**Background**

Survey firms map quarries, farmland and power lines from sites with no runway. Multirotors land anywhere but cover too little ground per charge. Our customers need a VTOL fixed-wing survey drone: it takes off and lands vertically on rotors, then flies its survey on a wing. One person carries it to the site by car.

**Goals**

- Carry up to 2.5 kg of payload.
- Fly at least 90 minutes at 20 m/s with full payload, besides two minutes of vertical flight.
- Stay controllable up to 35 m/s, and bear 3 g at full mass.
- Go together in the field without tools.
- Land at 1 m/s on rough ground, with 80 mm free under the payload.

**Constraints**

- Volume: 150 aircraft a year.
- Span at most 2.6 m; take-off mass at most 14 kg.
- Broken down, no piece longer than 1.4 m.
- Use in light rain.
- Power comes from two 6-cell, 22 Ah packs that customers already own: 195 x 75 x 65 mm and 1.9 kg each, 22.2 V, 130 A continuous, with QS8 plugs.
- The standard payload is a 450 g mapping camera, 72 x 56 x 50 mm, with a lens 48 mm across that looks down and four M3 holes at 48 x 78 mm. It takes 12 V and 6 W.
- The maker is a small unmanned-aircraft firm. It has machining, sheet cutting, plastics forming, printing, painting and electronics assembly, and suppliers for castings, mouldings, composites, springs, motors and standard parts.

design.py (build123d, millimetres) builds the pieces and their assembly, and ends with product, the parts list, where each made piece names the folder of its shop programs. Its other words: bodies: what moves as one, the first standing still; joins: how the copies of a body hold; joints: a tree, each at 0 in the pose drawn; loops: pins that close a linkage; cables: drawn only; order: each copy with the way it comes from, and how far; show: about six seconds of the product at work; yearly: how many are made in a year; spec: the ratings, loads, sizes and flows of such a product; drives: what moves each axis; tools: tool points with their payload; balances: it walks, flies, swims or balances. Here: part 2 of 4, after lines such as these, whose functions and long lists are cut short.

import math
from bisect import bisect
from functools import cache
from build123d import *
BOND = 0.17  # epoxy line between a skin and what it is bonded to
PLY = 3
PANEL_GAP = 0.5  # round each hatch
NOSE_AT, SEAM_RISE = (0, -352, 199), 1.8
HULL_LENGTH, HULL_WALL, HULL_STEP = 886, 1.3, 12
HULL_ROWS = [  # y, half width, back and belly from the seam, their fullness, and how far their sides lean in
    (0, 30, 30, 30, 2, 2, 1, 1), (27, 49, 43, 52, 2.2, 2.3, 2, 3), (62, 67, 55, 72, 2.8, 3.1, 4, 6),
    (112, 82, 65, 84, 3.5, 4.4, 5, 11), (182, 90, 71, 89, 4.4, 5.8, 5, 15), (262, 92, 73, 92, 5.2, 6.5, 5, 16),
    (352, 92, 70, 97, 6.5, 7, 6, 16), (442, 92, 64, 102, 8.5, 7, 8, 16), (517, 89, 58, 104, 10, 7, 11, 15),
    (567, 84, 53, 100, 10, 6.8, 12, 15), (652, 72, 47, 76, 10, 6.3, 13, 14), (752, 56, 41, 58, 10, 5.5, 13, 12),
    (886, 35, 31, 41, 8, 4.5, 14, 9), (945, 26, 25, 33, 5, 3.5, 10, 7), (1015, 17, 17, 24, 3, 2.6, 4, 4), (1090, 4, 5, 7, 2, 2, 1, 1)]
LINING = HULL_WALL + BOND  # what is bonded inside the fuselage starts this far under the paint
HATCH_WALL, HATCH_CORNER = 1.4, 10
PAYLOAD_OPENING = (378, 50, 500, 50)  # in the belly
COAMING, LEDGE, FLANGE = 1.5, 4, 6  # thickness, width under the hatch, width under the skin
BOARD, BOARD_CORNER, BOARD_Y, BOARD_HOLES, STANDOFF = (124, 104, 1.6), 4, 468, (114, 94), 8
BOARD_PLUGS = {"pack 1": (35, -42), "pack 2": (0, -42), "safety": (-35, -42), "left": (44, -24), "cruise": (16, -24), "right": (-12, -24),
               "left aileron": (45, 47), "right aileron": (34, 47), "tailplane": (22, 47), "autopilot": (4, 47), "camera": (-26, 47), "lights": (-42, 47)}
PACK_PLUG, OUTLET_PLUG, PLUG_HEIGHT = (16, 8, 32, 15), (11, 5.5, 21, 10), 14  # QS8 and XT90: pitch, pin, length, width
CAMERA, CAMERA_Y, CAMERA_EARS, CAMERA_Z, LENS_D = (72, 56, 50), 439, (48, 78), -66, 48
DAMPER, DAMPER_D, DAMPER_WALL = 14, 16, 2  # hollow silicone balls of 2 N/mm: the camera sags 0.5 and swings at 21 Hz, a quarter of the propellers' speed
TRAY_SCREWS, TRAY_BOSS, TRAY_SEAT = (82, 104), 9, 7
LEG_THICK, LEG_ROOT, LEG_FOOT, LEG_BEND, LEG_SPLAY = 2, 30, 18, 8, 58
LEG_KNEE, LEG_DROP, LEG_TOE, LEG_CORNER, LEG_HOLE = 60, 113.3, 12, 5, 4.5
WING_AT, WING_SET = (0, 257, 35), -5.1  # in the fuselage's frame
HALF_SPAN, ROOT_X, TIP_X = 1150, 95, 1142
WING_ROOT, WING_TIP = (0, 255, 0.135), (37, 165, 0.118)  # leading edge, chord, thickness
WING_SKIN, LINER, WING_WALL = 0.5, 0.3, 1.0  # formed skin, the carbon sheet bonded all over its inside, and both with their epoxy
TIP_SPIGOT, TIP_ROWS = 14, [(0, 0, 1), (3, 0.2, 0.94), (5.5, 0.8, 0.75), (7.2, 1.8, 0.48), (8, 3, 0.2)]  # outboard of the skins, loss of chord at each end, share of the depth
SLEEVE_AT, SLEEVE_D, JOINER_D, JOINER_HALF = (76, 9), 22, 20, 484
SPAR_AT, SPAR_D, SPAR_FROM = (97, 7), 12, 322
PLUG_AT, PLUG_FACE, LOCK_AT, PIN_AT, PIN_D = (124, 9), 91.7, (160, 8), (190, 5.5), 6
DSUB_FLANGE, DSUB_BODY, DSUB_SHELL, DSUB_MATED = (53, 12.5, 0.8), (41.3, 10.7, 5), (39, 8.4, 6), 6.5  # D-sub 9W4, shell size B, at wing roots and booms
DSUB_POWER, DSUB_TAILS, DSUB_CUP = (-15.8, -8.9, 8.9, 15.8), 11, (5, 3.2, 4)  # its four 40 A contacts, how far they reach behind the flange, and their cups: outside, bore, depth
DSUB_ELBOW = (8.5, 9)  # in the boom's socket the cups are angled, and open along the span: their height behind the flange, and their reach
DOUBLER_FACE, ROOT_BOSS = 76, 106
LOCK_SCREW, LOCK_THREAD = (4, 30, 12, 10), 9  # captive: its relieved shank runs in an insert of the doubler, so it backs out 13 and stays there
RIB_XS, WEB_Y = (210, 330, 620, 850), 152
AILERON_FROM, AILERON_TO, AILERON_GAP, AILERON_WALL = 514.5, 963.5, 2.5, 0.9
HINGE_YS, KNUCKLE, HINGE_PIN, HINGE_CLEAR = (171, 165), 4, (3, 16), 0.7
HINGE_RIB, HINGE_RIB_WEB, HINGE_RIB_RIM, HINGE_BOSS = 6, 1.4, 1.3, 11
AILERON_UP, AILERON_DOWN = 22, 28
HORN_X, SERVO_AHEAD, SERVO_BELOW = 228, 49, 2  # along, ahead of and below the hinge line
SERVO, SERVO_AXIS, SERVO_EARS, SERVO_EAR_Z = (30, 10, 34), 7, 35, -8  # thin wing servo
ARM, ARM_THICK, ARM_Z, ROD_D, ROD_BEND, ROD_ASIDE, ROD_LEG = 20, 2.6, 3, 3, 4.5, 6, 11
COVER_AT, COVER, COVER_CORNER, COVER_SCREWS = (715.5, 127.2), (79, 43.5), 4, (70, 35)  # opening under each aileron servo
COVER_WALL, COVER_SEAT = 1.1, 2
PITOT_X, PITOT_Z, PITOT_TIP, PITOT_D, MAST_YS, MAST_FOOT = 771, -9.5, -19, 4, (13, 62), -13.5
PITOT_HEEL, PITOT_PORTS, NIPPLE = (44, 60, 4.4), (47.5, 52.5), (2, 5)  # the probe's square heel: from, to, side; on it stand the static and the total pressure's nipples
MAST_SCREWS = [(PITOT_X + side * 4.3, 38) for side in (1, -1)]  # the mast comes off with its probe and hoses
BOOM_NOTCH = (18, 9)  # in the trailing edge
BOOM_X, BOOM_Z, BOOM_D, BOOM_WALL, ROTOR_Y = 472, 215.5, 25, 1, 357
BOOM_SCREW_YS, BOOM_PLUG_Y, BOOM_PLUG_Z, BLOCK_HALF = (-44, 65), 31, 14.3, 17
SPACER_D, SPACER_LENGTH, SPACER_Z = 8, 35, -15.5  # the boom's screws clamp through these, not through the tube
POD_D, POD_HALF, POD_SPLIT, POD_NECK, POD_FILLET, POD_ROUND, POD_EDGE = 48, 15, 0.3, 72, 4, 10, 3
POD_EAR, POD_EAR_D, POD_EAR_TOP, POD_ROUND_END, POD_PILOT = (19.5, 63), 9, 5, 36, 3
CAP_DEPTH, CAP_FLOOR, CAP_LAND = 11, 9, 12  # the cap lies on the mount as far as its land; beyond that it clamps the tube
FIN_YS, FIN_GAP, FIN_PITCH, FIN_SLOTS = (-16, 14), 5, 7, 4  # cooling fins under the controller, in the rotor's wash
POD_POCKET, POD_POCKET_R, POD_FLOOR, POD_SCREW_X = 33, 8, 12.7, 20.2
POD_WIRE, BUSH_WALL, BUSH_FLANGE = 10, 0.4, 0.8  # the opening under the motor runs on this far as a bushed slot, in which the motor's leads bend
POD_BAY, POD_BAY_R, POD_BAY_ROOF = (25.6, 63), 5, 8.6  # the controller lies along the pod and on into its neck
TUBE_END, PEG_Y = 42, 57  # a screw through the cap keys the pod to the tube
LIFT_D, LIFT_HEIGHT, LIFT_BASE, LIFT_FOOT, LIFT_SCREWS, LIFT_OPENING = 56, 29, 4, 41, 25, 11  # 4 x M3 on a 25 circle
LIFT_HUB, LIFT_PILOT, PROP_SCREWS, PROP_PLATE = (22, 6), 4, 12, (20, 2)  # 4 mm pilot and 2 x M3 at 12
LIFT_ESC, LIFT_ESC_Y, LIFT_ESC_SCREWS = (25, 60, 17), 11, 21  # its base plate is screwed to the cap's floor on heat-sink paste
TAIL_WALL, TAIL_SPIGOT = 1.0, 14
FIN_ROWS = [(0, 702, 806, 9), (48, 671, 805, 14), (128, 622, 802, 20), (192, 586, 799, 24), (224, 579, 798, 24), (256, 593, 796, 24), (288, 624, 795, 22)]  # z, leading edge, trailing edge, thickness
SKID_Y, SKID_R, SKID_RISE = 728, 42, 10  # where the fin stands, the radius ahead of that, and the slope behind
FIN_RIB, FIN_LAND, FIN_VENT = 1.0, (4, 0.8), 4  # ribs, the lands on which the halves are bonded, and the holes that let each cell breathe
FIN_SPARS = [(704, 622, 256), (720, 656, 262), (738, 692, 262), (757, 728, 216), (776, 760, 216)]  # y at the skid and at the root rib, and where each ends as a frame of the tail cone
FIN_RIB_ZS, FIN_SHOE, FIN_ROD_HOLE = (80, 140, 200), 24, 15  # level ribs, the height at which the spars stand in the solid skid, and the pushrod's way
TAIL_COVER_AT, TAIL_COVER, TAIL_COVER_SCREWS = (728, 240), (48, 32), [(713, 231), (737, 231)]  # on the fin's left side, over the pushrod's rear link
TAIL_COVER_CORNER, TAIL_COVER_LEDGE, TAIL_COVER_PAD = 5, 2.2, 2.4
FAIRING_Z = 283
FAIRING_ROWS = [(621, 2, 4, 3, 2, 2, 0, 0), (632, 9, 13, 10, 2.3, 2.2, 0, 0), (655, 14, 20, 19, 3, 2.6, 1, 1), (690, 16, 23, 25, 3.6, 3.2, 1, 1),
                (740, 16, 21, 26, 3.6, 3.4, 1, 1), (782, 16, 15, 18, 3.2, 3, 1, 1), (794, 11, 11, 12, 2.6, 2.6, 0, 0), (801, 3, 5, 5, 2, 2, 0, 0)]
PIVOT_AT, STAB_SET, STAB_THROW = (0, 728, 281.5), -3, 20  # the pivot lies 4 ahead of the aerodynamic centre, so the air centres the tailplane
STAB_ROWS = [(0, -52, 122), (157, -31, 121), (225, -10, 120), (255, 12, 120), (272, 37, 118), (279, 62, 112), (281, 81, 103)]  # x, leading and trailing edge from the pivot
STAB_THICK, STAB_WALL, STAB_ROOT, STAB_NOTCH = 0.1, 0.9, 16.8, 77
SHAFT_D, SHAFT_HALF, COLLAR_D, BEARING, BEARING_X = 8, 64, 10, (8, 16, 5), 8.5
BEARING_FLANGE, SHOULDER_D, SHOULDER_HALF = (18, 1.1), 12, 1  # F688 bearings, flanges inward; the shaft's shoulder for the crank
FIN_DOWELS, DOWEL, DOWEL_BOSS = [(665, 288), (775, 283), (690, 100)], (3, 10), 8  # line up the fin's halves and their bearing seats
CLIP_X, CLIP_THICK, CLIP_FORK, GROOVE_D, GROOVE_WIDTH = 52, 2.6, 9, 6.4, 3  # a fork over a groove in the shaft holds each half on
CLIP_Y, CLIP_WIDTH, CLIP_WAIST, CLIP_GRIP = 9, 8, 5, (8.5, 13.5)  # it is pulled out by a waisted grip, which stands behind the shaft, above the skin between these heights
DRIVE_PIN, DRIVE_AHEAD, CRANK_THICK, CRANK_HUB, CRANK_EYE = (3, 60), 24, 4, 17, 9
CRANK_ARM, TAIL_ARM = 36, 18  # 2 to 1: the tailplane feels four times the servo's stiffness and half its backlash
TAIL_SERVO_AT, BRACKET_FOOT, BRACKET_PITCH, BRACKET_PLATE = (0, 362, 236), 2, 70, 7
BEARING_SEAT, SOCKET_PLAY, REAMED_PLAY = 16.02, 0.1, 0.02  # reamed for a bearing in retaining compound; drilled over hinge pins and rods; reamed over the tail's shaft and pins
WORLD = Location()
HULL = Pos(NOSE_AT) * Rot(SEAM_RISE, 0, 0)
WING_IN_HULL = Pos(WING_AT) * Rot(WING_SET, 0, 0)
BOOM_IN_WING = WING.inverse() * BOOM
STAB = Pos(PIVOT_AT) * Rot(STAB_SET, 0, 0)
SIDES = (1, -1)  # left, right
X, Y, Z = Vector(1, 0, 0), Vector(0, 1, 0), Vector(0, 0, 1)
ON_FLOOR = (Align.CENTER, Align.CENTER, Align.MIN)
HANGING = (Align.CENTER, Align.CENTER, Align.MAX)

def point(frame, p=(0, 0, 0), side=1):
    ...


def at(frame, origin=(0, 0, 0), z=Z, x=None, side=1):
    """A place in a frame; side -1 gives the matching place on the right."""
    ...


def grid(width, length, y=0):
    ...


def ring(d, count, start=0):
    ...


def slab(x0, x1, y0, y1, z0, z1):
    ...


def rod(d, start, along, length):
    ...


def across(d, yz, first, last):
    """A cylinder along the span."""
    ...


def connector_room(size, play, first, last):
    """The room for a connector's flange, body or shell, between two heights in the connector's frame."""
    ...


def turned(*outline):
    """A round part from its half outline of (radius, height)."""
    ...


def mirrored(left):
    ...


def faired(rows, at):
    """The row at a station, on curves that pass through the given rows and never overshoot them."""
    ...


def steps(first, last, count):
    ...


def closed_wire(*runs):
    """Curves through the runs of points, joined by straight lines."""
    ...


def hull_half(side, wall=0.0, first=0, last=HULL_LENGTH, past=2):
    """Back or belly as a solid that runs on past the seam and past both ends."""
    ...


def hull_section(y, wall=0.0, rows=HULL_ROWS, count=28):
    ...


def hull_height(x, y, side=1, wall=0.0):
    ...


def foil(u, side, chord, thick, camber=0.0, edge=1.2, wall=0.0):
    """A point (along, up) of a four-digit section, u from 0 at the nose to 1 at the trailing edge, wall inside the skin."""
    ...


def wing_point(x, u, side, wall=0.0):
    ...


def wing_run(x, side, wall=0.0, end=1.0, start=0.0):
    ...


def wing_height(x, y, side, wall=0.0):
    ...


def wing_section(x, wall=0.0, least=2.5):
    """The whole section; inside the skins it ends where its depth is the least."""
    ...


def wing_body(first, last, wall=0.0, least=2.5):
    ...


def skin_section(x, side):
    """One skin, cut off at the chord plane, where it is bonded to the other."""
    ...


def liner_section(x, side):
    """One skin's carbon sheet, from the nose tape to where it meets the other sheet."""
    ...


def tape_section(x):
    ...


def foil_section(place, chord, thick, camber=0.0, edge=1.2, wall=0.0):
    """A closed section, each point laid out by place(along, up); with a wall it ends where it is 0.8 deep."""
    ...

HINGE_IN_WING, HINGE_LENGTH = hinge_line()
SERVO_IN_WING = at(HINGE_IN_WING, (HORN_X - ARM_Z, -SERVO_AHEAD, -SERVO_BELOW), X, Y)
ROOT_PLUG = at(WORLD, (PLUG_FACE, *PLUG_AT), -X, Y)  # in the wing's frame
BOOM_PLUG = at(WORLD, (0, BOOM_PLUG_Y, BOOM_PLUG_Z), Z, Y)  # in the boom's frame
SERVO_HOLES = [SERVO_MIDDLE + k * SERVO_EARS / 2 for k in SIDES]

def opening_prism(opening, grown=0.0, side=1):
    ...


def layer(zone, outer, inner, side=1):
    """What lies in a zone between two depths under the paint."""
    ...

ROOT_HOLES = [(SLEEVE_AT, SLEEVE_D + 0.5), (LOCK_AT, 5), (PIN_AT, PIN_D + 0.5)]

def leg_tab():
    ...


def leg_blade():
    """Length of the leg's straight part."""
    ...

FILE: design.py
def make_leg():
    knee = Vector(LEG_KNEE, 0, -LEG_THICK - LEG_BEND)
    shin = Pos(knee) * Rot(0, LEG_SPLAY, 0) * Pos(0, 0, LEG_BEND)
    ankle = point(shin, (leg_blade(), 0, LEG_THICK + LEG_BEND))
    with BuildPart() as leg:
        extrude(leg_tab(), amount=LEG_THICK, dir=-Z)
        with BuildSketch(Plane.YZ.offset(LEG_KNEE)):
            Rectangle(LEG_ROOT, LEG_THICK, align=(Align.CENTER, Align.MAX))
        revolve(axis=Axis(knee, Y), revolution_arc=LEG_SPLAY)
        with BuildSketch(Plane(shin)):
            Polygon((0, -LEG_ROOT / 2), (leg_blade(), -LEG_FOOT / 2), (leg_blade(), LEG_FOOT / 2), (0, LEG_ROOT / 2), align=None)
        extrude(amount=LEG_THICK)
        with BuildSketch(Plane.YZ.offset(ankle.X)):
            with Locations((0, LEG_THICK / 2 - LEG_DROP)):
                Rectangle(LEG_FOOT, LEG_THICK)
        revolve(axis=Axis(ankle, Y), revolution_arc=LEG_SPLAY)
        with BuildSketch(Plane.XY.offset(-LEG_DROP)) as foot:
            with Locations((ankle.X + LEG_TOE / 2, 0)):
                Rectangle(LEG_TOE, LEG_FOOT)
            fillet(foot.vertices().group_by(Axis.X)[-1], LEG_CORNER)
        extrude(amount=LEG_THICK)
    return leg.part


TRAY_PLACES = [Vector(x, y, round(hull_height(x, y, -1) - 0.6, 1)) for x, y in grid(*TRAY_SCREWS, CAMERA_Y)]  # under the screws' heads
DAMPER_PLACES = grid(*CAMERA_EARS, CAMERA_Y)


def make_payload_frame():
    with BuildPart() as frame:
        add(layer(opening_prism(PAYLOAD_OPENING, FLANGE + 2, -1), LINING, LINING + COAMING, -1))
        add(opening_prism(PAYLOAD_OPENING, -LEDGE, -1), mode=Mode.SUBTRACT)
        room = hull_half(-1, LINING + 0.3, PAYLOAD_OPENING[0], PAYLOAD_OPENING[2])
        add([room & rod(TRAY_BOSS + 5, p, Z, 2 * TRAY_SEAT) for p in TRAY_PLACES])
        with Locations(*[p + Z * TRAY_SEAT for p in TRAY_PLACES]):
            Cylinder(TRAY_BOSS / 2 + 0.3, 10, align=HANGING, mode=Mode.SUBTRACT)
            Cylinder(2, 10, align=ON_FLOOR, mode=Mode.SUBTRACT)  # M3 inserts
    return frame.part


def make_payload_tray():
    with BuildPart() as tray:
        add(layer(opening_prism(PAYLOAD_OPENING, -PANEL_GAP, -1), 0, HATCH_WALL, -1))
        room = hull_half(-1, 0.7, PAYLOAD_OPENING[0], PAYLOAD_OPENING[2])
        for x, y in DAMPER_PLACES:
            add(room & rod(9, (x, y, CAMERA_Z - DAMPER), -Z, 40))
        for side in SIDES:  # ribs from the camera's posts toward the screws
            y = CAMERA_Y + side * CAMERA_EARS[1] / 2
            add(room & slab(-TRAY_SCREWS[0] / 2, TRAY_SCREWS[0] / 2, y - 1, y + 1, -110, -88))
        with Locations(*[(x, y, CAMERA_Z - DAMPER) for x, y in DAMPER_PLACES]):
            Cylinder(2, 8, align=HANGING, mode=Mode.SUBTRACT)  # M3 inserts
        with Locations(*TRAY_PLACES):
            Cylinder(TRAY_BOSS / 2, TRAY_SEAT, align=ON_FLOOR)
            Cylinder(1.7, 30, mode=Mode.SUBTRACT)
        with BuildSketch(Plane.XY.offset(-110)):
            with Locations((0, CAMERA_Y)):
                Circle(LENS_D / 2 + 3)
            with Locations(*[(x, CAMERA_Y + 49) for x in (-24, -12, 0, 12, 24)], *[(x, CAMERA_Y - 49) for x in (-24, -12, 0, 12, 24)]):
                SlotOverall(12, 6, rotation=90)  # cooling air leaves here
        extrude(amount=15, mode=Mode.SUBTRACT)
    return tray.part


def make_power_board():
    with BuildPart() as board:
        with BuildSketch():
            RectangleRounded(BOARD[0], BOARD[1], BOARD_CORNER)
            with Locations(*grid(*BOARD_HOLES)):
                Circle(1.6, mode=Mode.SUBTRACT)
            with Locations(BOARD_PLUGS["safety"]):
                with GridLocations(PACK_PLUG[0], 0, 2, 1):
                    Circle(PACK_PLUG[1] / 2, mode=Mode.SUBTRACT)
        extrude(amount=BOARD[2])
    return board.part


# ---------------------------------------------------------------- wing
WING_LINING = WING_WALL + BOND
SKIN_FROM, SKIN_TO = ROOT_X + 0.15, TIP_X - 0.15
ROUTER_R = 2  # inside corners of the skins' cut-outs
ARM_ROOM = (8.4, 4.4)
HOSE_HOLE = (PITOT_X, sum(PITOT_PORTS) / 2, 10)  # x, y, diameter


def aileron_cutout():
    """Corners of the aileron's bay, from above."""
    (inner, outer), ahead = HINGE_YS, KNUCKLE + HINGE_CLEAR
    return [(AILERON_FROM, 270), (AILERON_FROM, inner - ahead), (AILERON_TO, outer - ahead), (AILERON_TO, 270)]


def boom_notch_y():
    return wing_point(BOOM_X, 1, 1).Y - BOOM_NOTCH[1] + BOOM_NOTCH[0] / 2


def lower_skin_holes(pitot):
    """x, y and diameter of the holes for the boom's spacers, and for the pitot's hoses and screws."""
    places = [point(BOOM_IN_WING, (0, y, 15)) for y in BOOM_SCREW_YS]
    return [(p.X, p.Y, SPACER_D + 1) for p in places] + [HOSE_HOLE, *[(x, y, 2 * ROUTER_R) for x, y in MAST_SCREWS]] * pitot


# middle, size and corner radius of the openings for the servo's cover and the boom's plug
LOWER_SKIN_WINDOWS = [(COVER_AT, COVER, COVER_CORNER), ((BOOM_X, point(BOOM_IN_WING * BOOM_PLUG).Y), (DSUB_SHELL[1] + 4, DSUB_SHELL[0] + 9), 3)]


def cover_prism(grown=0.0):
    with BuildPart() as prism:
        with BuildSketch(Plane.XY.offset(-20)):
            with Locations(COVER_AT):
                RectangleRounded(COVER[0] + 2 * grown, COVER[1] + 2 * grown, COVER_CORNER + grown)
        extrude(amount=23)
    return prism.part


@cache
def skin(side, pitot=False, section=skin_section):
    with BuildPart() as shell:
        add(Solid.make_loft([section(x, side) for x in steps(SKIN_FROM, SKIN_TO, 24)]))
        with BuildSketch() as cuts:
            Polygon(*aileron_cutout(), align=None)
            fillet(cuts.vertices(), ROUTER_R)
            with Locations((BOOM_X, boom_notch_y())):
                Circle(BOOM_NOTCH[0] / 2)
            if side < 0:
                for x, y, d in lower_skin_holes(pitot):
                    with Locations((x, y)):
                        Circle(d / 2)
                for middle, size, corner in LOWER_SKIN_WINDOWS:
                    with Locations(middle):
                        RectangleRounded(*size, corner)
        extrude(amount=40, both=True, mode=Mode.SUBTRACT)
    return shell.part


def make_left_upper_skin():
    return skin(1)


def make_right_upper_skin():
    return mirrored(skin(1))


def make_left_lower_skin():
    return skin(-1, pitot=True)


def make_right_lower_skin():
    return mirrored(skin(-1))


def make_liner(hand, side):
    """Flat carbon sheet, sprung into a skin and bonded: it carries the wing's torsion and most of the outer wing's bending"""
    left = skin(side, hand > 0 > side, liner_section)
    return left if hand > 0 else mirrored(left)


def make_nose_tape(hand):
    """Bonded into the lower skin, it stands up as the lap for the upper one"""
    with BuildPart() as tape:
        add(Solid.make_loft([tape_section(x) for x in steps(SKIN_FROM, SKIN_TO, 12)]))
    return tape.part if hand > 0 else mirrored(tape.part)


@cache
def make_left_root_rib():
    inner = ROOT_X - 15
    with BuildPart() as rib:
        add(wing_body(inner, ROOT_X))
        add(wing_body(ROOT_X - 1, ROOT_X + 8, WING_LINING))
        add([wing_body(inner - 1, ROOT_X - 2.5, 1.8, 4), wing_body(ROOT_X - 0.5, ROOT_X + 9, WING_LINING + 1.4, 4)], mode=Mode.SUBTRACT)
        add([across(d + 4.5, yz, inner, ROOT_BOSS) for yz, d in ROOT_HOLES])
        add(ROOT_PLUG * connector_room(DSUB_BODY, 2, -DSUB_BODY[2], -DSUB_FLANGE[2] - 1))
        add(ROOT_PLUG * connector_room(DSUB_BODY, 0.15, -DSUB_TAILS, 0), mode=Mode.SUBTRACT)
        add(WING_IN_HULL.inverse() * hull_half(1, -0.1, WING_AT[1], WING_AT[1] + WING_ROOT[1]), mode=Mode.SUBTRACT)
        add([across(d - 0.3, yz, 70, 110) for yz, d in ROOT_HOLES if yz != LOCK_AT], mode=Mode.SUBTRACT)
        add([across(4.5, LOCK_AT, 70, 110), across(5, LOCK_AT, ROOT_BOSS - 8, 110)], mode=Mode.SUBTRACT)  # M4 insert, set from outboard
    return rib.part


def make_right_root_rib():
    return mirrored(make_left_root_rib())


def rib_windows(x):
    """y, z, length and height of the lightening holes; the second is the cables' way."""
    nose, windows = wing_point(x, 0, 1).Y, []
    for first, last in ((nose + 13, 59 if x < AILERON_FROM else 85), (111, 143), *([(149, 178)] if x < BOOM_X + BLOCK_HALF else [])):
        top, bottom = (side * min(side * wing_height(x, y, side) for y in (first + 4, last - 4)) for side in SIDES)
        windows.append(((first + last) / 2, (top + bottom) / 2, last - first, min(top - bottom - 8, last - first - 1)))
    return windows


def hinge_point(x):
    return point(HINGE_IN_WING, (x - AILERON_FROM, 0, 0))


def rib(x):
    """A plywood rib from x to x + PLY, lying flat"""
    with BuildPart() as plate:
        with BuildSketch():
            add(Face(Plane.YZ.offset(x + PLY).location.inverse() * wing_section(x + PLY, WING_LINING)))
            if AILERON_FROM < x < AILERON_TO:
                with Locations((WEB_Y, 0)):
                    Rectangle(150, 60, align=(Align.MIN, Align.CENTER), mode=Mode.SUBTRACT)
            for y, z, length, height in rib_windows(x):
                with Locations((y, z)):
                    SlotOverall(length, height, mode=Mode.SUBTRACT)
            for yz, d, passes in ((SLEEVE_AT, SLEEVE_D, x < BOOM_X), (SPAR_AT, SPAR_D, x > SPAR_FROM)):
                if passes:
                    with Locations(yz):
                        Circle(d / 2 + 0.1, mode=Mode.SUBTRACT)
        extrude(amount=PLY, dir=Z)
    return plate.part


def hinge_rib(x):
    """A sintered rib from x to x + HINGE_RIB, lying flat: a web with a rim, and bosses for spar and hinge pin"""
    flat, holes = Plane.YZ.offset(x + HINGE_RIB).location.inverse(), ((SPAR_AT, SPAR_D, SPAR_D + 4), (tuple(hinge_point(x + HINGE_RIB / 2))[1:], HINGE_PIN[0], HINGE_BOSS))
    with BuildPart() as frame:
        extrude(Face(flat * wing_section(x + HINGE_RIB, WING_LINING)), amount=HINGE_RIB, dir=Z)
        with BuildSketch(mode=Mode.PRIVATE) as pocket:
            add(Face(flat * wing_section(x + HINGE_RIB, WING_LINING + HINGE_RIB_RIM, 3)))
            for yz, _, boss in holes:
                with Locations(yz):
                    Circle(boss / 2, mode=Mode.SUBTRACT)
        for z, toward in ((0, Z), (HINGE_RIB, -Z)):
            extrude(Pos(0, 0, z) * pocket.sketch, amount=(HINGE_RIB - HINGE_RIB_WEB) / 2, dir=toward, mode=Mode.SUBTRACT)
        with BuildSketch():
            for y, z, length, height in rib_windows(x):
                with Locations((y, z)):
                    SlotOverall(length, height)
            for yz, d, _ in holes:
                with Locations(yz):
                    Circle(d / 2 + 0.1)
        extrude(amount=HINGE_RIB, mode=Mode.SUBTRACT)
    return frame.part


HINGE_RIB_XS = (AILERON_FROM - HINGE_RIB, AILERON_TO)


def make_rib_a():
    return rib(RIB_XS[0])


def make_rib_b():
    return rib(RIB_XS[1])


def make_rib_c():
    return rib(RIB_XS[2])


def make_rib_d():
    return rib(RIB_XS[3])


def make_inner_hinge_rib():
    return hinge_rib(HINGE_RIB_XS[0])


def make_outer_hinge_rib():
    return hinge_rib(HINGE_RIB_XS[1])


LUG_FROM, LUG_THICK, LUG_PLAY = HORN_X + 14, 6, 0.3  # the middle hinge alone locates the aileron along the span; its ends float on their pins
HINGE_PIN_XS = (-HINGE_RIB, LUG_FROM + (LUG_THICK - HINGE_PIN[1]) / 2, HINGE_LENGTH + HINGE_RIB - HINGE_PIN[1])


def make_aileron_web():
    ends = (AILERON_FROM + 0.1, AILERON_TO - 0.1)
    lug = point(HINGE_IN_WING, (LUG_FROM + LUG_THICK / 2, 0, 0))
    with BuildPart() as web:
        with BuildSketch():
            Polygon(*[(x, wing_height(x, WEB_Y + PLY, side, WING_LINING)) for side in (-1, 1) for x in ends[::-side]], align=None)
            with Locations((lug.X, lug.Z - KNUCKLE - 1)):
                Rectangle(LUG_THICK + 1, 20, align=(Align.CENTER, Align.MIN), mode=Mode.SUBTRACT)
        extrude(amount=PLY)
    return web.part


BLOCK_TOP = 31  # the boom's inserts end here, above its axis


@cache
def make_left_boom_block():
    first, last, plug = BOOM_X - BLOCK_HALF, BOOM_X + BLOCK_HALF, BOOM_IN_WING * BOOM_PLUG
    with BuildPart() as block:
        add(wing_body(first, last, WING_LINING))
        add(wing_body(first + 2.5, last - 2.5, WING_LINING + 1.3, 4), mode=Mode.SUBTRACT)
        for y, z, length, height in rib_windows(BOOM_X)[:2]:
            with BuildSketch(Plane.YZ.offset(first - 1)):
                with Locations((y - 6 * (y < 60), z)):
                    SlotOverall(length - 12 * (y < 60), min(height, length - 13))
            extrude(amount=2 * BLOCK_HALF + 2, mode=Mode.SUBTRACT)
        add(across(SLEEVE_D + 3.4, SLEEVE_AT, first, last))
        inside = wing_body(first + 1, last - 1, WING_LINING + 0.5)
        for y in BOOM_SCREW_YS:
            add(inside & BOOM_IN_WING * slab(-BLOCK_HALF, BLOCK_HALF, y - 6, y + 6, 0, BLOCK_TOP))
        add(inside & plug * connector_room(DSUB_FLANGE, 1.8, -9, DSUB_MATED + 3))
        add([across(SLEEVE_D + 0.2, SLEEVE_AT, first - 1, JOINER_HALF + 0.15), across(SPAR_D + 0.2, SPAR_AT, first - 1, last + 1)], mode=Mode.SUBTRACT)
        for y in BOOM_SCREW_YS:  # spacer's socket, screw's way, and M5 insert set from above
            add([BOOM_IN_WING * rod(d, (0, y, z), Z, high) for d, z, high in ((SPACER_D + 0.4, 0, SPACER_Z + SPACER_LENGTH), (5.5, 0, 50), (6, BLOCK_TOP - 8, 30), (9, BLOCK_TOP, 30))], mode=Mode.SUBTRACT)
        add([plug * connector_room(DSUB_FLANGE, 0.15, -9, DSUB_MATED + DSUB_FLANGE[2]), plug * connector_room(DSUB_BODY, 0.15, 0, DSUB_MATED + 4)], mode=Mode.SUBTRACT)
        with BuildSketch(Plane(plug)):  # the angled cups pass the floor here, as the socket goes in with its leads
            with GridLocations(DSUB_POWER[2] + DSUB_POWER[3], 0, 2, 1):
                Rectangle(DSUB_POWER[3] - DSUB_POWER[2] + DSUB_CUP[0] + 0.6, DSUB_ELBOW[1] + 0.3, align=(Align.CENTER, Align.MIN))
        extrude(amount=DSUB_MATED + 4, mode=Mode.SUBTRACT)
        with BuildSketch(Plane(at(plug, (0, 0, DSUB_MATED + DSUB_ELBOW[0]), Y, X))):  # and their leads leave straight through the inboard wall
            SlotCenterToCenter(2 * DSUB_POWER[3], DSUB_CUP[0] + 1)
        extrude(amount=BLOCK_HALF + 1, mode=Mode.SUBTRACT)
        add(across(5, (178, 4), first - 1, last + 1), mode=Mode.SUBTRACT)  # lets the powder out
    return block.part


def make_right_boom_block():
    return mirrored(make_left_boom_block())


COVER_PLACES = [Vector(x + COVER_AT[0], y, round(wing_height(x + COVER_AT[0], y, -1) - 0.3, 1)) for x, y in grid(*COVER_SCREWS, COVER_AT[1])]  # under the screws' heads
COVER_FROM, COVER_TO = (COVER_AT[0] + k * COVER[0] / 2 for k in (-1, 1))

@cache
def make_left_servo_rib():  # with the frame that the servo's cover is screwed to
    x = AILERON_FROM + LUG_FROM
    with BuildPart() as servo_rib:
        add(slab(COVER_FROM - 5, x + 2, COVER_AT[1] - COVER[1] / 2 - 5, WEB_Y, -20, 2))
        add([wing_body(COVER_FROM - 9, x + 12, WING_LINING + 1.4), cover_prism(-1.3)], mode=Mode.SUBTRACT)
        for side in SIDES:  # stiffeners along the opening
            edge = COVER_AT[1] + side * (COVER[1] / 2 - 1.2)
            add(slab(COVER_FROM - 5, x + 2, *sorted((edge, edge + side * 2.2)), -20, 4))
        for p in COVER_PLACES:
            out = math.copysign(1, p.X - COVER_AT[0])
            add(slab(*sorted((p.X - 3 * out, p.X + 7 * out)), p.Y - 4, p.Y + 4, -20, p.Z + COVER_SEAT + 5.5))
            add([slab(p.X - 3.5, p.X + 3.5, p.Y - 3.5, p.Y + 3.5, -20, p.Z + COVER_SEAT), rod(1.7, p, Z, 10)], mode=Mode.SUBTRACT)
        add(HINGE_IN_WING * slab(LUG_FROM, LUG_FROM + LUG_THICK, -200, 100, -40, 40))
        add(wing_body(COVER_FROM - 9, x + 12, WING_LINING), mode=Mode.INTERSECT)
        add(slab(x - 9, x + 19, WEB_Y, 300, -40, 40), mode=Mode.SUBTRACT)
        add(slab(x - 9, x + 19, 0, WEB_Y, wing_height(x, SPAR_AT[0], 1, WING_LINING + 0.5), 40), mode=Mode.SUBTRACT)  # room for epoxy under the skin's crown
        add(HINGE_IN_WING * slab(LUG_FROM, LUG_FROM + LUG_THICK, -20, 0, -KNUCKLE, KNUCKLE - 1.1))  # arm of the middle hinge
        add(HINGE_IN_WING * across(2 * KNUCKLE - 0.4, (0, 0), LUG_FROM, LUG_FROM + LUG_THICK))
        add(HINGE_IN_WING * across(HINGE_PIN[0] + 0.1, (0, 0), LUG_FROM - 1, LUG_FROM + 9), mode=Mode.SUBTRACT)
        add(across(SPAR_D + 0.2, SPAR_AT, x - 9, x + 19), mode=Mode.SUBTRACT)
        y, z, length, height = rib_windows(x)[0]
        with BuildSketch(Plane.YZ.offset(x - 9)):
            with Locations((y, z)):
                SlotOverall(length, height)
        extrude(amount=28, mode=Mode.SUBTRACT)
    return servo_rib.part


@cache
def make_left_servo_cover():  # the servo comes out of the wing on it
    room = wing_body(COVER_FROM - 2, COVER_TO + 2, COVER_WALL / 2)
    rail_from, rail_to = (COVER_AT[0] + k * (COVER_SCREWS[0] / 2 - 3.8) - point(SERVO_IN_WING).X for k in (-1, 1))
    with BuildPart() as cover:
        add(wing_body(COVER_FROM - 1, COVER_TO + 1))
        add(cover_prism(-PANEL_GAP), mode=Mode.INTERSECT)
        add(wing_body(COVER_FROM - 2, COVER_TO + 2, COVER_WALL), mode=Mode.SUBTRACT)
        for hole in SERVO_HOLES:  # a rail from screw to screw, and on it the post for the servo's ear
            add(room & SERVO_IN_WING * slab(hole - 2.2, hole + 2.2, -30, -SERVO[1] / 2 - 0.3, rail_from, rail_to))
            add(SERVO_IN_WING * slab(hole - 2.2, hole + 2.2, -SERVO[1] / 2 - 1, 3.5, SERVO_EAR_Z - 6, SERVO_EAR_Z))
            add(SERVO_IN_WING * rod(1.7, (hole, 0, SERVO_EAR_Z), -Z, 6), mode=Mode.SUBTRACT)
        with Locations(*COVER_PLACES):
            Cylinder(3, COVER_SEAT, align=ON_FLOOR)
            Cylinder(1.2, 10, mode=Mode.SUBTRACT)
        with BuildSketch(Plane(SERVO_IN_WING).offset(ARM_Z)):  # the arm swings in this slot
            reach = [ARM * math.tan(math.radians(throw)) + ARM_ROOM[0] / 2 for throw in (AILERON_DOWN, AILERON_UP)]
            Polygon((-ARM_ROOM[0] / 2, 0), (-reach[0], -ARM), (reach[1], -ARM), (ARM_ROOM[0] / 2, 0), align=None)
        extrude(amount=ARM_ROOM[1] / 2, both=True, mode=Mode.SUBTRACT)
    return cover.part


def make_right_servo_cover():
    return mirrored(make_left_servo_cover())


def make_right_servo_rib():
    return mirrored(make_left_servo_rib())


def tip_section(outboard, shorter, depth):
    """The wing's section, shrunk toward its mean line."""
    x = TIP_X + outboard
    upper, lower = (wing_run(x, side) for side in SIDES)
    nose, chord = upper[0].Y, upper[-1].Y - upper[0].Y
    upper, lower = ([Vector(x, nose + shorter + (p.Y - nose) * (1 - 2 * shorter / chord), (p.Z * (1 + depth) + q.Z * (1 - depth)) / 2) for p, q in zip(near, far)]
                    for near, far in ((upper, lower), (lower, upper)))
    return closed_wire(upper[::-1] + lower[1:])


@cache
def make_left_wing_tip():
    first = TIP_X - TIP_SPIGOT
    with BuildPart() as tip:
        add(Solid.make_loft([tip_section(*row) for row in TIP_ROWS]))
        add(wing_body(first, TIP_X + 1, WING_LINING))
        add(wing_body(first - 1, TIP_X + 3, WING_LINING + 1.1, 3), mode=Mode.SUBTRACT)
        add(wing_body(first, TIP_X + 3.5, WING_LINING + 0.5) & slab(first, TIP_X + 4, SPAR_AT[0] - 8, SPAR_AT[0] + 8, -20, 30))
        add(across(SPAR_D + 0.2, SPAR_AT, first - 1, TIP_X), mode=Mode.SUBTRACT)
    return tip.part


def make_right_wing_tip():
    return mirrored(make_left_wing_tip())


def aileron_nose(wall=0.0):
    """All that lies behind the aileron's knuckle and its sloping front face, in the hinge's frame."""
    slope, r = math.radians(AILERON_DOWN + 3), KNUCKLE - wall
    foot = Vector(-r * math.cos(slope), -r * math.sin(slope))
    with BuildPart() as prism:
        with BuildSketch(Plane.YZ.offset(AILERON_GAP)):
            with BuildLine():
                ThreePointArc((0, r), (-r, 0), foot)
                Polyline(foot, foot + Vector(math.sin(slope), -math.cos(slope)) * 30, (90, -27), (90, 10), (0, 10), (0, r))
            make_face()
        extrude(amount=HINGE_LENGTH - 2 * AILERON_GAP, dir=X)
    return prism.part


AILERON_NEST = -48  # it stands corner to corner in the printer
HINGE_BORE = 13


@cache
def make_left_aileron():
    to_hinge = HINGE_IN_WING.inverse()
    room = to_hinge * wing_body(AILERON_FROM - 5, AILERON_TO + 5, AILERON_WALL, 1) & aileron_nose(AILERON_WALL) & slab(0, HINGE_LENGTH, KNUCKLE + 1.3, 90, -30, 10)
    solid = [(0, AILERON_GAP + 1.2), (110, 111), (HORN_X - 2.5, HORN_X + 2.5), (335, 336), (HINGE_LENGTH - AILERON_GAP - 1.2, HINGE_LENGTH)]
    with BuildPart() as aileron:
        add(to_hinge * wing_body(AILERON_FROM - 5, AILERON_TO + 5))
        add(aileron_nose(), mode=Mode.INTERSECT)
        add(room.cut(*[slab(a, b, -5, 95, -35, 15) for a, b in solid]), mode=Mode.SUBTRACT)  # hollow between its ribs
        add(across(4.2, (15, -2.6), 0, HINGE_LENGTH), mode=Mode.SUBTRACT)  # lets the powder out
        add(slab(LUG_FROM - LUG_PLAY, LUG_FROM + LUG_THICK + LUG_PLAY, -9, KNUCKLE + 0.3, -15, 9), mode=Mode.SUBTRACT)  # the middle hinge's arm
        add([across(HINGE_PIN[0] + SOCKET_PLAY, (0, 0), a, b) for a, b in ((-1, HINGE_BORE), (HINGE_LENGTH - HINGE_BORE, HINGE_LENGTH + 1))], mode=Mode.SUBTRACT)
        pin, (d, length) = HINGE_PIN_XS[1], HINGE_PIN
        add(across(d + 0.3, (0, 0), pin - 0.3, pin + 2 * length + 1), mode=Mode.SUBTRACT)  # no drill reaches this one
        add(slab(pin + length, pin + 2 * length + 1, -d / 2 - 0.15, d / 2 + 0.15, -15, 0), mode=Mode.SUBTRACT)  # the middle pin goes in from below
        with BuildSketch(Plane.YZ.offset(HORN_X)):  # horn
            Polygon((-2.6, -ARM + 2.3), (1.4, -ARM - 3.2), (20, -8), (6, -8), align=None)
            with Locations((0, -ARM)):
                Circle(3.8)
                Circle((ROD_D + SOCKET_PLAY) / 2, mode=Mode.SUBTRACT)
        extrude(amount=ARM_THICK / 2, both=True)
    with BuildPart() as nested:
        add(Rot(0, 0, AILERON_NEST) * aileron.part)
    return nested.part


def make_right_aileron():
    return mirrored(make_left_aileron())


def pushrod(length):
    """Wire with both ends bent the same way; the origin lies in the first eye, x toward the second, the ends along -z"""
    with BuildPart() as wire:
        with BuildLine() as path:
            FilletPolyline((0, 0, ROD_ASIDE - ROD_LEG), (0, 0, ROD_ASIDE), (length, 0, ROD_ASIDE), (length, 0, ROD_ASIDE - ROD_LEG), radius=ROD_BEND)
        with BuildSketch(Plane.XY.offset(ROD_ASIDE - ROD_LEG)):
            Circle(ROD_D / 2)
        sweep(path=path.line)
    return wire.part


AILERON_ROD = Vector(0, SERVO_AHEAD, SERVO_BELOW)
TAIL_ROD = Vector(PIVOT_AT) - Vector(TAIL_SERVO_AT) + Z * (TAIL_ARM - CRANK_ARM)


def make_aileron_pushrod():
    return pushrod(AILERON_ROD.length)


def make_pitot_mast():
    front, back = MAST_YS
    with BuildPart() as mast:
        with BuildSketch(Plane.XY.offset(MAST_FOOT)):
            with Locations((PITOT_X, (front + back) / 2)):
                Ellipse(8, (back - front) / 2)
        extrude(amount=12)
        fillet(mast.edges().group_by(Axis.Z)[0], 2)
        add(wing_body(PITOT_X - 20, PITOT_X + 20, -0.1), mode=Mode.SUBTRACT)
        add(rod(PITOT_D + 0.2, (PITOT_X, front - 1, PITOT_Z), Y, back - front), mode=Mode.SUBTRACT)
        half = PITOT_HEEL[2] / 2 + 0.1
        add(slab(PITOT_X - half, PITOT_X + half, PITOT_HEEL[0], back + 1, PITOT_Z - half, 0), mode=Mode.SUBTRACT)  # the probe goes in from behind, nipples up
        add([rod(2.4, (x, y, MAST_FOOT), Z, 12) for x, y in MAST_SCREWS], mode=Mode.SUBTRACT)
    return mast.part


def make_pitot_seat():  # bonded inside the lower skin, for the mast's screws
    with BuildPart() as seat:
        with BuildSketch(Plane.XY.offset(1)):
            with Locations((PITOT_X, MAST_SCREWS[0][1])):
                RectangleRounded(15, 11, 2)
            with Locations(*MAST_SCREWS):
                Circle(0.85, mode=Mode.SUBTRACT)
        extrude(amount=-10)
        add(wing_body(PITOT_X - 20, PITOT_X + 20, WING_LINING), mode=Mode.INTERSECT)
    return seat.part


# ---------------------------------------------------------------- booms
def make_boom_saddle():
    front, back = BOOM_SCREW_YS[0] - 14, BOOM_SCREW_YS[1] + 14
    with BuildPart() as saddle:
        with BuildSketch(Plane.XY.offset(5)):
            with Locations((0, (front + back) / 2)):
                RectangleRounded(2 * POD_HALF + 4, back - front + 8, 10)
        extrude(amount=14)
        for y in BOOM_SCREW_YS:
            add(rod(2 * POD_HALF, (0, y - 9, 0), Y, 18))
            add(rod(SPACER_D + 4, (0, y, SPACER_Z), Z, 5))
        seat = Face(BOOM_IN_WING.inverse() * wing_section(BOOM_X, -0.12))
        extrude(seat, amount=30, both=True, mode=Mode.SUBTRACT)
        add(rod(BOOM_D + 0.2, (0, front - 10, 0), Y, back - front + 20), mode=Mode.SUBTRACT)
        add([rod(SPACER_D + 0.3, (0, y, -20), Z, 50) for y in BOOM_SCREW_YS], mode=Mode.SUBTRACT)  # the spacers are bonded while screwed to the wing
        add([BOOM_PLUG * connector_room(DSUB_FLANGE, 0.15, -DSUB_FLANGE[2], 9), BOOM_PLUG * connector_room(DSUB_BODY, 0.15, -9, 0)], mode=Mode.SUBTRACT)
    return saddle.part


def pod_outline():
    with BuildSketch() as outline:
        Circle(POD_D / 2)
        Rectangle(2 * POD_HALF, POD_NECK, align=(Align.CENTER, Align.MIN))
        with Locations((0, POD_EAR[1])):
            SlotOverall(2 * POD_EAR[0] + POD_EAR_D, POD_EAR_D)
        fillet([v for v in outline.vertices() if abs(abs(v.X) - POD_HALF) < 0.01 and v.Y < POD_EAR[1] - POD_EAR_D], POD_FILLET)
        for side in SIDES:  # the ears blend into the neck
            with Locations((side * POD_HALF, POD_EAR[1])):
                Rectangle(2 * POD_FILLET, POD_EAR_D + 2 * POD_FILLET)
            with Locations(*[(side * (POD_HALF + POD_FILLET), POD_EAR[1] + k * (POD_EAR_D / 2 + POD_FILLET)) for k in SIDES]):
                Circle(POD_FILLET, mode=Mode.SUBTRACT)
    return outline.sketch


def pod_shoulder():
    """What is taken off each shoulder of the pod's neck to round it."""
    with BuildPart() as shoulder:
        with BuildSketch(Plane.XZ) as profile:
            with Locations((0, POD_EAR_TOP)):
                Rectangle(POD_PILOT + POD_ROUND, POD_ROUND + 1, align=(Align.MIN, Align.MIN))
            with Locations((POD_PILOT + POD_ROUND, POD_EAR_TOP)):
                Circle(POD_ROUND, mode=Mode.SUBTRACT)
        revolve(axis=Axis.Z)
        extrude([*profile.sketch.faces(), *mirror(profile.sketch, Plane.YZ, mode=Mode.PRIVATE).faces()], amount=POD_NECK, dir=Y)
    return shoulder.part


def pod_half(floor, bay_floor, groove_from, face=POD_SPLIT, edge=0):
    """Half of the clamp on a boom's end: motor axis z, the tube toward +y."""
    with BuildPart() as half:
        extrude(Pos(0, 0, face) * pod_outline(), amount=POD_HALF - face)
        if edge:
            fillet([e for e in half.edges().group_by(Axis.Z)[-1] if e.center().Y < POD_NECK - 0.1], edge)
        for side in SIDES:
            add(Pos(side * (POD_HALF + 10), POD_NECK - 10, POD_EAR_TOP) * slab(-10, 10, -20, 20, 0, 20), mode=Mode.SUBTRACT)
            add(Pos(side * (POD_HALF + POD_PILOT), POD_ROUND_END) * pod_shoulder(), mode=Mode.SUBTRACT)
        with BuildSketch(Plane.XY.offset(face)):
            RectangleRounded(POD_POCKET, POD_POCKET, POD_POCKET_R)
        extrude(amount=floor - face, mode=Mode.SUBTRACT)
        with BuildSketch(Plane.XY.offset(face)):
            with Locations((0, LIFT_ESC_Y)):
                RectangleRounded(*POD_BAY, POD_BAY_R)
        extrude(amount=bay_floor - face, mode=Mode.SUBTRACT)
        add(rod(BOOM_D, (0, groove_from, 0), Y, POD_NECK + 1), mode=Mode.SUBTRACT)
    return half.part


POD_EAR_SCREWS, POD_SCREWS, POD_TAP = [(side * POD_EAR[0], POD_EAR[1]) for side in SIDES], [(side * POD_SCREW_X, 0) for side in SIDES], 7
MOUNT_HOLES = [(3.4, ring(LIFT_SCREWS, 4, 45)), (LIFT_OPENING, [(0, 0)])]


def lead_slot(grow=0.0):
    with BuildSketch() as slot:
        with Locations((0, -POD_WIRE / 2)):
            SlotCenterToCenter(POD_WIRE, LIFT_OPENING + 2 * grow, rotation=90)
    return slot.sketch


def make_motor_mount():
    with BuildPart() as mount:
        add(pod_half(POD_FLOOR, POD_BAY_ROOF, 0, edge=POD_EDGE))
        add([rod(3, (x, y, 0), Z, POD_HALF) for x, y in POD_EAR_SCREWS], mode=Mode.SUBTRACT)  # M3
        add([rod(3, (x, y, 0), Z, POD_TAP) for x, y in POD_SCREWS], mode=Mode.SUBTRACT)  # M3
        for d, places in MOUNT_HOLES:
            with Locations(*places):
                Hole(d / 2)
        extrude(lead_slot(), amount=POD_HALF, mode=Mode.SUBTRACT)
    return mount.part


CONTROLLER_SCREWS = [(x, LIFT_ESC_Y) for x, _ in ring(LIFT_ESC_SCREWS, 2)]
CAP_HOLES = [(3.4, POD_EAR_SCREWS + POD_SCREWS), (2.4, CONTROLLER_SCREWS)]
FIN_SLOT_XS = [FIN_PITCH * (k - (FIN_SLOTS - 1) / 2) for k in range(FIN_SLOTS)]


def make_pod_cap():
    """The lower half of the clamp, and the controller's heat sink."""
    front, back = FIN_YS
    with BuildPart() as cap:
        add(pod_half(CAP_FLOOR, CAP_FLOOR, TUBE_END, -POD_SPLIT))
        add(slab(-POD_D, POD_D, CAP_LAND, POD_NECK, -POD_SPLIT, POD_SPLIT), mode=Mode.SUBTRACT)
        with Locations(Pos(0, TUBE_END) * Rot(0, 90, 0)):  # the groove's round end stops the tube
            Sphere(BOOM_D / 2, mode=Mode.SUBTRACT)
        with BuildSketch(Plane.XY.offset(CAP_DEPTH)):  # all that isn't neck or fin
            Rectangle(2 * POD_D, 2 * POD_NECK)
            with Locations((0, front)):
                Rectangle(2 * POD_HALF, 2 * POD_NECK, align=(Align.CENTER, Align.MIN), mode=Mode.SUBTRACT)
            with Locations(*[(x, front) for x in FIN_SLOT_XS]):
                SlotCenterToCenter(2 * (back - front), FIN_GAP, rotation=90)
        extrude(amount=POD_HALF, mode=Mode.SUBTRACT)
        add(rod(3, (0, PEG_Y, 0), Z, POD_HALF), mode=Mode.SUBTRACT)  # M3
        for d, places in CAP_HOLES:
            with Locations(*places):
                Hole(d / 2)
    return cap.part


def make_propeller_plate():
    with BuildPart() as plate:
        Cylinder(PROP_PLATE[0] / 2, PROP_PLATE[1], align=ON_FLOOR)
        Hole(LIFT_PILOT / 2 + 0.1)
        with Locations(*ring(PROP_SCREWS, 2)):
            Hole(1.7)
    return plate.part


# ---------------------------------------------------------------- tail
@cache
def fin_body(wall=0.0):
    sections, top = [], FIN_ROWS[-1][0]
    for z in steps(26 * wall - 1, top - 1.5 * wall, 18):
        nose, tail, thick = faired(FIN_ROWS, z)
        sections.append(foil_section(lambda along, up: Vector(up, nose + along + 0.3 * wall, z), tail - nose, thick / (tail - nose), edge=2, wall=wall))
    return Solid.make_loft(sections)


@cache
def fairing_body(wall=0.0):
    first, last = FAIRING_ROWS[0][0] + 3 * wall, FAIRING_ROWS[-1][0] - 2 * wall
    ys = [first + (last - first) * (1 - math.cos(a)) / 2 for a in steps(0.25, math.pi - 0.25, 16)]
    return Pos(0, 0, FAIRING_Z) * Solid.make_loft([hull_section(y, wall, FAIRING_ROWS, 12) for y in (first, *ys[1:-1], last)])


def cone_body(first, last, wall=0.0):
    return HULL * Solid.make_loft([hull_section(y, wall) for y in steps(first, last, max(round((last - first) / 20), 2))])


HOUSING_X, LEAD_IN, DOWEL_DEPTH = BEARING_X + BEARING_FLANGE[1], 0.4, DOWEL[1] / 2 + 2


def fin_ribs():
    """Spars that fan out from the skid and go on as frames of the tail cone, level ribs, and lands for the bond"""
    root, (land, land_thick) = FIN_RIB_ZS[-1], FIN_LAND
    spars = [[(skid, FIN_SHOE), (y, root), (y, top)] for skid, y, top in FIN_SPARS]

    def strip(line, width):
        return Polygon(*[(y + width / 2, z) for y, z in line], *[(y - width / 2, z) for y, z in reversed(line)], align=None)

    with BuildPart() as ribs:
        with BuildSketch(Plane.YZ):
            for line in spars:
                strip(line, FIN_RIB)
            with Locations(*[(SKID_Y, z) for z in FIN_RIB_ZS]):
                Rectangle(300, FIN_RIB)
        extrude(amount=15, dir=X)
        with BuildSketch(Plane.YZ):
            for line in spars:
                strip(line[:2], land)
            strip([(faired(FIN_ROWS, z)[0] + 1, z) for z in steps(FIN_SHOE, root, 8)], 2 * land)
        extrude(amount=land_thick, dir=X)
        add(fin_body(0.5), mode=Mode.INTERSECT)
        for _, y, _ in FIN_SPARS[:2]:
            station = y - NOSE_AT[1]
            add(cone_body(station - 10, station + 10, 0.6) & slab(0, 30, y - FIN_RIB / 2 - 0.1, y + FIN_RIB / 2 + 0.1, root - 10, 270))
        link = Vector(PIVOT_AT) - Z * CRANK_ARM
        add(rod(FIN_ROD_HOLE, link + Z, -TAIL_ROD, 130), mode=Mode.SUBTRACT)
        for z in FIN_RIB_ZS:
            edges = [faired(FIN_ROWS, z)[0] + 4, *[skid + (y - skid) * (z - FIN_SHOE) / (root - FIN_SHOE) for skid, y, _ in FIN_SPARS]]
            add([rod(FIN_VENT, (0, (a + b) / 2, z - 2), Z, 4) for a, b in zip(edges, [*edges[1:], edges[-1] + 20])], mode=Mode.SUBTRACT)
    return ribs.part


@cache
def fin_half():
    start, end = HULL_LENGTH + BOND, HULL_ROWS[-1][0]
    pivot = PIVOT_AT[1:]
    with BuildPart() as fin:
        add([cone_body(start, end), fin_body(), fairing_body()])
        add(cone_body(start - TAIL_SPIGOT, start + 0.5, LINING))  # spigot into the fuselage
        with BuildSketch(Plane.YZ) as side:  # the skid's round front and rising heel
            toe, heel = SKID_Y - SKID_R * math.tan(math.radians(22.5)), SKID_Y + 100
            Polygon((toe, 0), (SKID_Y + 8, 0), (heel, 92 * math.tan(math.radians(SKID_RISE))), (heel, 320), (480, 320), (480, 130), (toe - 130, 130), align=None)
            fillet(side.vertices().group_by(Axis.Y)[0].sort_by(Axis.X)[0], SKID_R)
        extrude(amount=60, dir=X, mode=Mode.INTERSECT)
        for room in (cone_body(start + 2, end - 45, TAIL_WALL), cone_body(start - TAIL_SPIGOT - 1, start + 3, LINING + 1.2), fin_body(TAIL_WALL), fairing_body(TAIL_WALL + 0.2)):
            add(room, mode=Mode.SUBTRACT)
        add(fin_ribs())
        add(across(BEARING[1] + 4, pivot, HOUSING_X, STAB_ROOT - 0.4))  # bearing housing
        seat = BEARING_SEAT / 2
        add(at(WORLD, (HOUSING_X, *pivot), X) * turned((0, -HOUSING_X), (seat + LEAD_IN, -HOUSING_X), (seat + LEAD_IN, 0), (seat, LEAD_IN), (seat, 20), (0, 20)), mode=Mode.SUBTRACT)
        for y, z in FIN_DOWELS:
            add((fairing_body(0.5) if z > FIN_ROWS[-2][0] else fin_body(0.5)) & across(DOWEL_BOSS, (y, z), 0, 20))
            add(across(DOWEL[0] + REAMED_PLAY, (y, z), 0, DOWEL_DEPTH), mode=Mode.SUBTRACT)
        with BuildSketch(Plane(STAB * Plane.YZ.location)):  # the drive pin swings in this slot
            SlotArc(Edge.make_circle(DRIVE_AHEAD, start_angle=179 - STAB_THROW, end_angle=181 + STAB_THROW), DRIVE_PIN[0] + 1)
        extrude(amount=30, mode=Mode.SUBTRACT)
    return fin.part


def tail_cover_prism(grown=0.0):
    with BuildPart() as prism:
        with BuildSketch(Plane.YZ):
            with Locations(TAIL_COVER_AT):
                RectangleRounded(TAIL_COVER[0] + 2 * grown, TAIL_COVER[1] + 2 * grown, TAIL_COVER_CORNER + grown)
        extrude(amount=20, dir=X)
    return prism.part


def fin_side(y, z):
    """How far the fin's skin lies from the centre line."""
    nose, tail, thick = faired(FIN_ROWS, z)
    return foil(math.sqrt((y - nose) / (tail - nose)), 1, tail - nose, thick / (tail - nose), edge=2)[1]


TAIL_COVER_PLACES = [Vector(round(fin_side(y, z) + 0.7, 1), y, z) for y, z in TAIL_COVER_SCREWS]  # under the screws' heads


def make_left_fin_half():
    sill = TAIL_COVER_AT[1] - TAIL_COVER[1] / 2 - 2
    with BuildPart() as fin:
        add(fin_half())
        add((fin_body(0.5) & tail_cover_prism(TAIL_COVER_LEDGE)) - Pos(-1.2, 0, 0) * fin_body(TAIL_WALL))  # ledge for the cover
        add([tail_cover_prism() - Pos(-0.1, 0, 0) * fin_body(TAIL_WALL), tail_cover_prism(-TAIL_COVER_LEDGE)], mode=Mode.SUBTRACT)
        for p in TAIL_COVER_PLACES:
            seat = p.X - TAIL_COVER_PAD
            add([across(7.5, (p.Y, p.Z), seat - 5, seat), slab(seat - 5, seat, p.Y - 3, p.Y + 3, sill, p.Z)])
            add([across(3.5, (p.Y, p.Z), 0, seat), across(7.6, (p.Y, p.Z), seat, 20)], mode=Mode.SUBTRACT)  # M2.5 insert
    return fin.part


def make_right_fin_half():
    return mirrored(fin_half())


def make_tail_cover():  # the rear link is checked, set and changed through here
    with BuildPart() as cover:
        add([fin_body(), cone_body(HULL_ROWS[-2][0], HULL_ROWS[-1][0])])
        add(tail_cover_prism(-PANEL_GAP), mode=Mode.INTERSECT)
        add(fin_body(TAIL_WALL), mode=Mode.SUBTRACT)
        for p in TAIL_COVER_PLACES:
            add(across(7, (p.Y, p.Z), p.X - TAIL_COVER_PAD, p.X))
            add([across(2.9, (p.Y, p.Z), 0, 20), across(5.6, (p.Y, p.Z), p.X, 20)], mode=Mode.SUBTRACT)
    return cover.part


def stab_body(wall=0.0):
    sections = []
    for x in (0.5, 40, 80, 120, 157, 192, 225, 242, 255, 265, 272, 277, 280, 281):
        nose, tail = faired(STAB_ROWS, x)
        if x <= STAB_ROWS[-1][0] - 17 * wall:
            sections.append(foil_section(lambda along, up: Vector(x, nose + along + 0.4 * wall, up), tail - nose, STAB_THICK, wall=wall))
    return Solid.make_loft(sections)


STAB_SOCKETS = [(SHAFT_D + REAMED_PLAY, 0, SHAFT_HALF + 4), (DRIVE_PIN[0] + REAMED_PLAY, -DRIVE_AHEAD, DRIVE_PIN[1] / 2 + 2.5)]  # diameter, y, where it ends


@cache
def make_left_tailplane():
    def root(inset):
        with BuildPart() as cut:
            with BuildSketch():
                Polygon((-1, -70), (STAB_ROOT + inset, -70), (STAB_ROOT + inset, STAB_NOTCH - 14 + inset), (5 + inset, STAB_NOTCH + inset), (0.5 + inset, STAB_NOTCH + inset),
                        (0.5 + inset, 130), (-1, 130), align=None)
            extrude(amount=20, both=True)
        return cut.part
    inside = [root(1.5), *[across(d + 3.6, (y, 0), 0, end + 2) for d, y, end in STAB_SOCKETS],
              slab(0, 215, -0.5, 0.5, -20, 20), slab(CLIP_X - 3, CLIP_X + 3, -CLIP_FORK / 2 - 3, CLIP_Y + CLIP_WIDTH / 2 + 2, -20, 20)]  # root rib, sockets, spar web and clip's housing
    with BuildPart() as stab:
        add(stab_body())
        add(stab_body(STAB_WALL).cut(*inside), mode=Mode.SUBTRACT)
        add(root(0) & slab(0.6, 30, -80, STAB_NOTCH + 1, -20, 20) + slab(-1, 0.7, -80, 130, -20, 20), mode=Mode.SUBTRACT)
        add([across(d, (y, 0), 0, end) for d, y, end in STAB_SOCKETS], mode=Mode.SUBTRACT)
        add([across(7, (y, 0), 0, STAB_ROOT + 4) for y in (-35, 29, 47)], mode=Mode.SUBTRACT)  # let the powder out
        slot, fork = (CLIP_X - CLIP_THICK / 2 - 0.1, CLIP_X + CLIP_THICK / 2 + 0.1), CLIP_FORK / 2
        add([slab(*slot, -fork - 0.1, CLIP_Y + CLIP_WIDTH / 2 + 0.1, 4.5, 20), slab(*slot, -fork - 1.2, fork + 1.2, -5.5, 5)], mode=Mode.SUBTRACT)  # wider below, where the clip's legs spring
    return stab.part


def make_right_tailplane():
    return mirrored(make_left_tailplane())


def make_tail_clip():
    """The origin lies on the shaft's axis, and x points aft."""
    fork, r, barb, (skin_top, top) = CLIP_FORK / 2, GROOVE_D / 2, 0.7, CLIP_GRIP
    grip = [(CLIP_WAIST / 2, skin_top), (CLIP_WAIST / 2, top - 2), (CLIP_WIDTH / 2, top - 1.2), (CLIP_WIDTH / 2, top)]
    with BuildPart() as clip:
        with BuildSketch():
            rear = CLIP_Y + CLIP_WIDTH / 2
            Polygon((-fork, -5), (fork, -5), (fork, 5), (rear, 5), (rear, skin_top), (-fork, skin_top), align=None)
            with Locations((CLIP_Y, 0)):
                Polygon(*grip, *[(-x, y) for x, y in reversed(grip)], align=None)
            Circle(r + 0.03, mode=Mode.SUBTRACT)
            Polygon((r + 0.3, -5), (r - barb, -2.6), (r - barb, 0), (barb - r, 0), (barb - r, -2.6), (-r - 0.3, -5), align=None, mode=Mode.SUBTRACT)  # barbs with their lead-in
            Rectangle(2 * r - 3, 6, align=(Align.CENTER, Align.MIN), mode=Mode.SUBTRACT)  # lets the legs spring
        extrude(amount=CLIP_THICK / 2, both=True)
    return clip.part


SHAFT_FIT, COLLAR_FIT = 0.02, 0.04  # taken off the shaft's diameters
SHAFT_CHAMFER = 0.6


def make_tail_shaft():
    with BuildPart() as shaft:
        Cylinder((SHAFT_D - SHAFT_FIT) / 2, 2 * SHAFT_HALF)
        chamfer(shaft.edges().filter_by(GeomType.CIRCLE), SHAFT_CHAMFER)
        Cylinder((COLLAR_D - COLLAR_FIT) / 2, 2 * BEARING_X)
        Cylinder(SHOULDER_D / 2, 2 * SHOULDER_HALF)
        with Locations((0, 0, CLIP_X), (0, 0, -CLIP_X)):
            Cylinder(SHAFT_D, GROOVE_WIDTH, mode=Mode.SUBTRACT)
            Cylinder(GROOVE_D / 2, GROOVE_WIDTH)
    return shaft.part


CRANK_PIN = (-DRIVE_AHEAD * math.cos(math.radians(STAB_SET)), -DRIVE_AHEAD * math.sin(math.radians(STAB_SET)))
CRANK_HOLES = [((0, 0), COLLAR_D), (CRANK_PIN, DRIVE_PIN[0] + REAMED_PLAY), ((0, -CRANK_ARM), 3)]  # the last is M3, for the ball link


def make_tail_crank():
    with BuildPart() as crank:
        with BuildSketch() as outline:
            Circle(CRANK_HUB / 2)
            for end in (CRANK_PIN, (0, -CRANK_ARM)):
                SlotCenterPoint((end[0] / 2, end[1] / 2), end, CRANK_EYE)
            for centre, d in CRANK_HOLES:
                with Locations(centre):
                    Circle(d / 2, mode=Mode.SUBTRACT)
        extrude(amount=CRANK_THICK)
    return crank.part


# ---------------------------------------------------------------- bought parts
def make_sleeve(outer, inner, length, start=0.0):
    with BuildPart() as sleeve:
        with BuildSketch(Plane.XY.offset(start)):
            Circle(outer / 2)
            if inner:
                Circle(inner / 2, mode=Mode.SUBTRACT)
        extrude(amount=length)
    return sleeve.part

def make_screw(d, length, head_d, head_h, domed=False):
    with BuildPart() as screw:
        add(turned((0, -length), (0.4 * d, -length), (d / 2, 0.1 * d - length), (d / 2, 0), (head_d / 2, 0),
                   *([(head_d / 2, 0.2 * head_h), (0.4 * head_d, 0.7 * head_h), (0.24 * head_d, head_h)] if domed else [(head_d / 2, 0.9 * head_h), (0.45 * head_d, head_h)]), (0, head_h)))
        with BuildSketch(Plane.XY.offset(head_h)):
            RegularPolygon(0.36 * d, 6, major_radius=False)
        extrude(amount=-0.55 * head_h, mode=Mode.SUBTRACT)
    return screw.part


def make_countersunk_screw(d, length):
    with BuildPart() as screw:
        add(turned((0, -length), (0.4 * d, -length), (d / 2, 0.1 * d - length), (d / 2, -0.62 * d), (1.12 * d, 0), (0, 0)))
        with BuildSketch():
            RegularPolygon(0.32 * d, 6, major_radius=False)
        extrude(amount=-0.4 * d, mode=Mode.SUBTRACT)
    return screw.part


def make_thumb_screw(d, length, head_d, head_h):
    with BuildPart() as screw:
        add(turned((0, -length), (0.4 * d, -length), (d / 2, 0.1 * d - length), (d / 2, 0), (head_d / 2, 0), (head_d / 2, head_h - 1), (head_d / 2 - 1, head_h), (0, head_h)))
        with BuildSketch(Plane.XY.offset(2)):
            with PolarLocations(head_d / 2 + 0.3, 12):
                Circle(0.8)
        extrude(amount=head_h, mode=Mode.SUBTRACT)
    return screw.part


def make_lock_screw():
    d, length = LOCK_SCREW[:2]
    with BuildPart() as screw:
        add(make_thumb_screw(*LOCK_SCREW))
        add(make_sleeve(d + 1, 0.75 * d, length - LOCK_THREAD, LOCK_THREAD - length), mode=Mode.SUBTRACT)
    return screw.part


def make_hexagon(flats, d, height):
    with BuildPart() as nut:
        with BuildSketch():
            RegularPolygon(flats / 2, 6, major_radius=False)
            Circle(d / 2, mode=Mode.SUBTRACT)
        extrude(amount=height)
    return nut.part


def make_lock_nut(flats, d, hexagon, height):
    with BuildPart() as nut:
        add(make_hexagon(flats, d, hexagon))
        add(turned((d / 2, hexagon), (0.47 * flats, hexagon), (0.47 * flats, height - 0.1 * d), (0.4 * flats, height), (d / 2, height)))
    return nut.part


def make_pin(d, length):
    with BuildPart() as pin:
        Cylinder(d / 2, length, align=ON_FLOOR)
        chamfer(pin.edges().filter_by(GeomType.CIRCLE), 0.1 * d)
    return pin.part
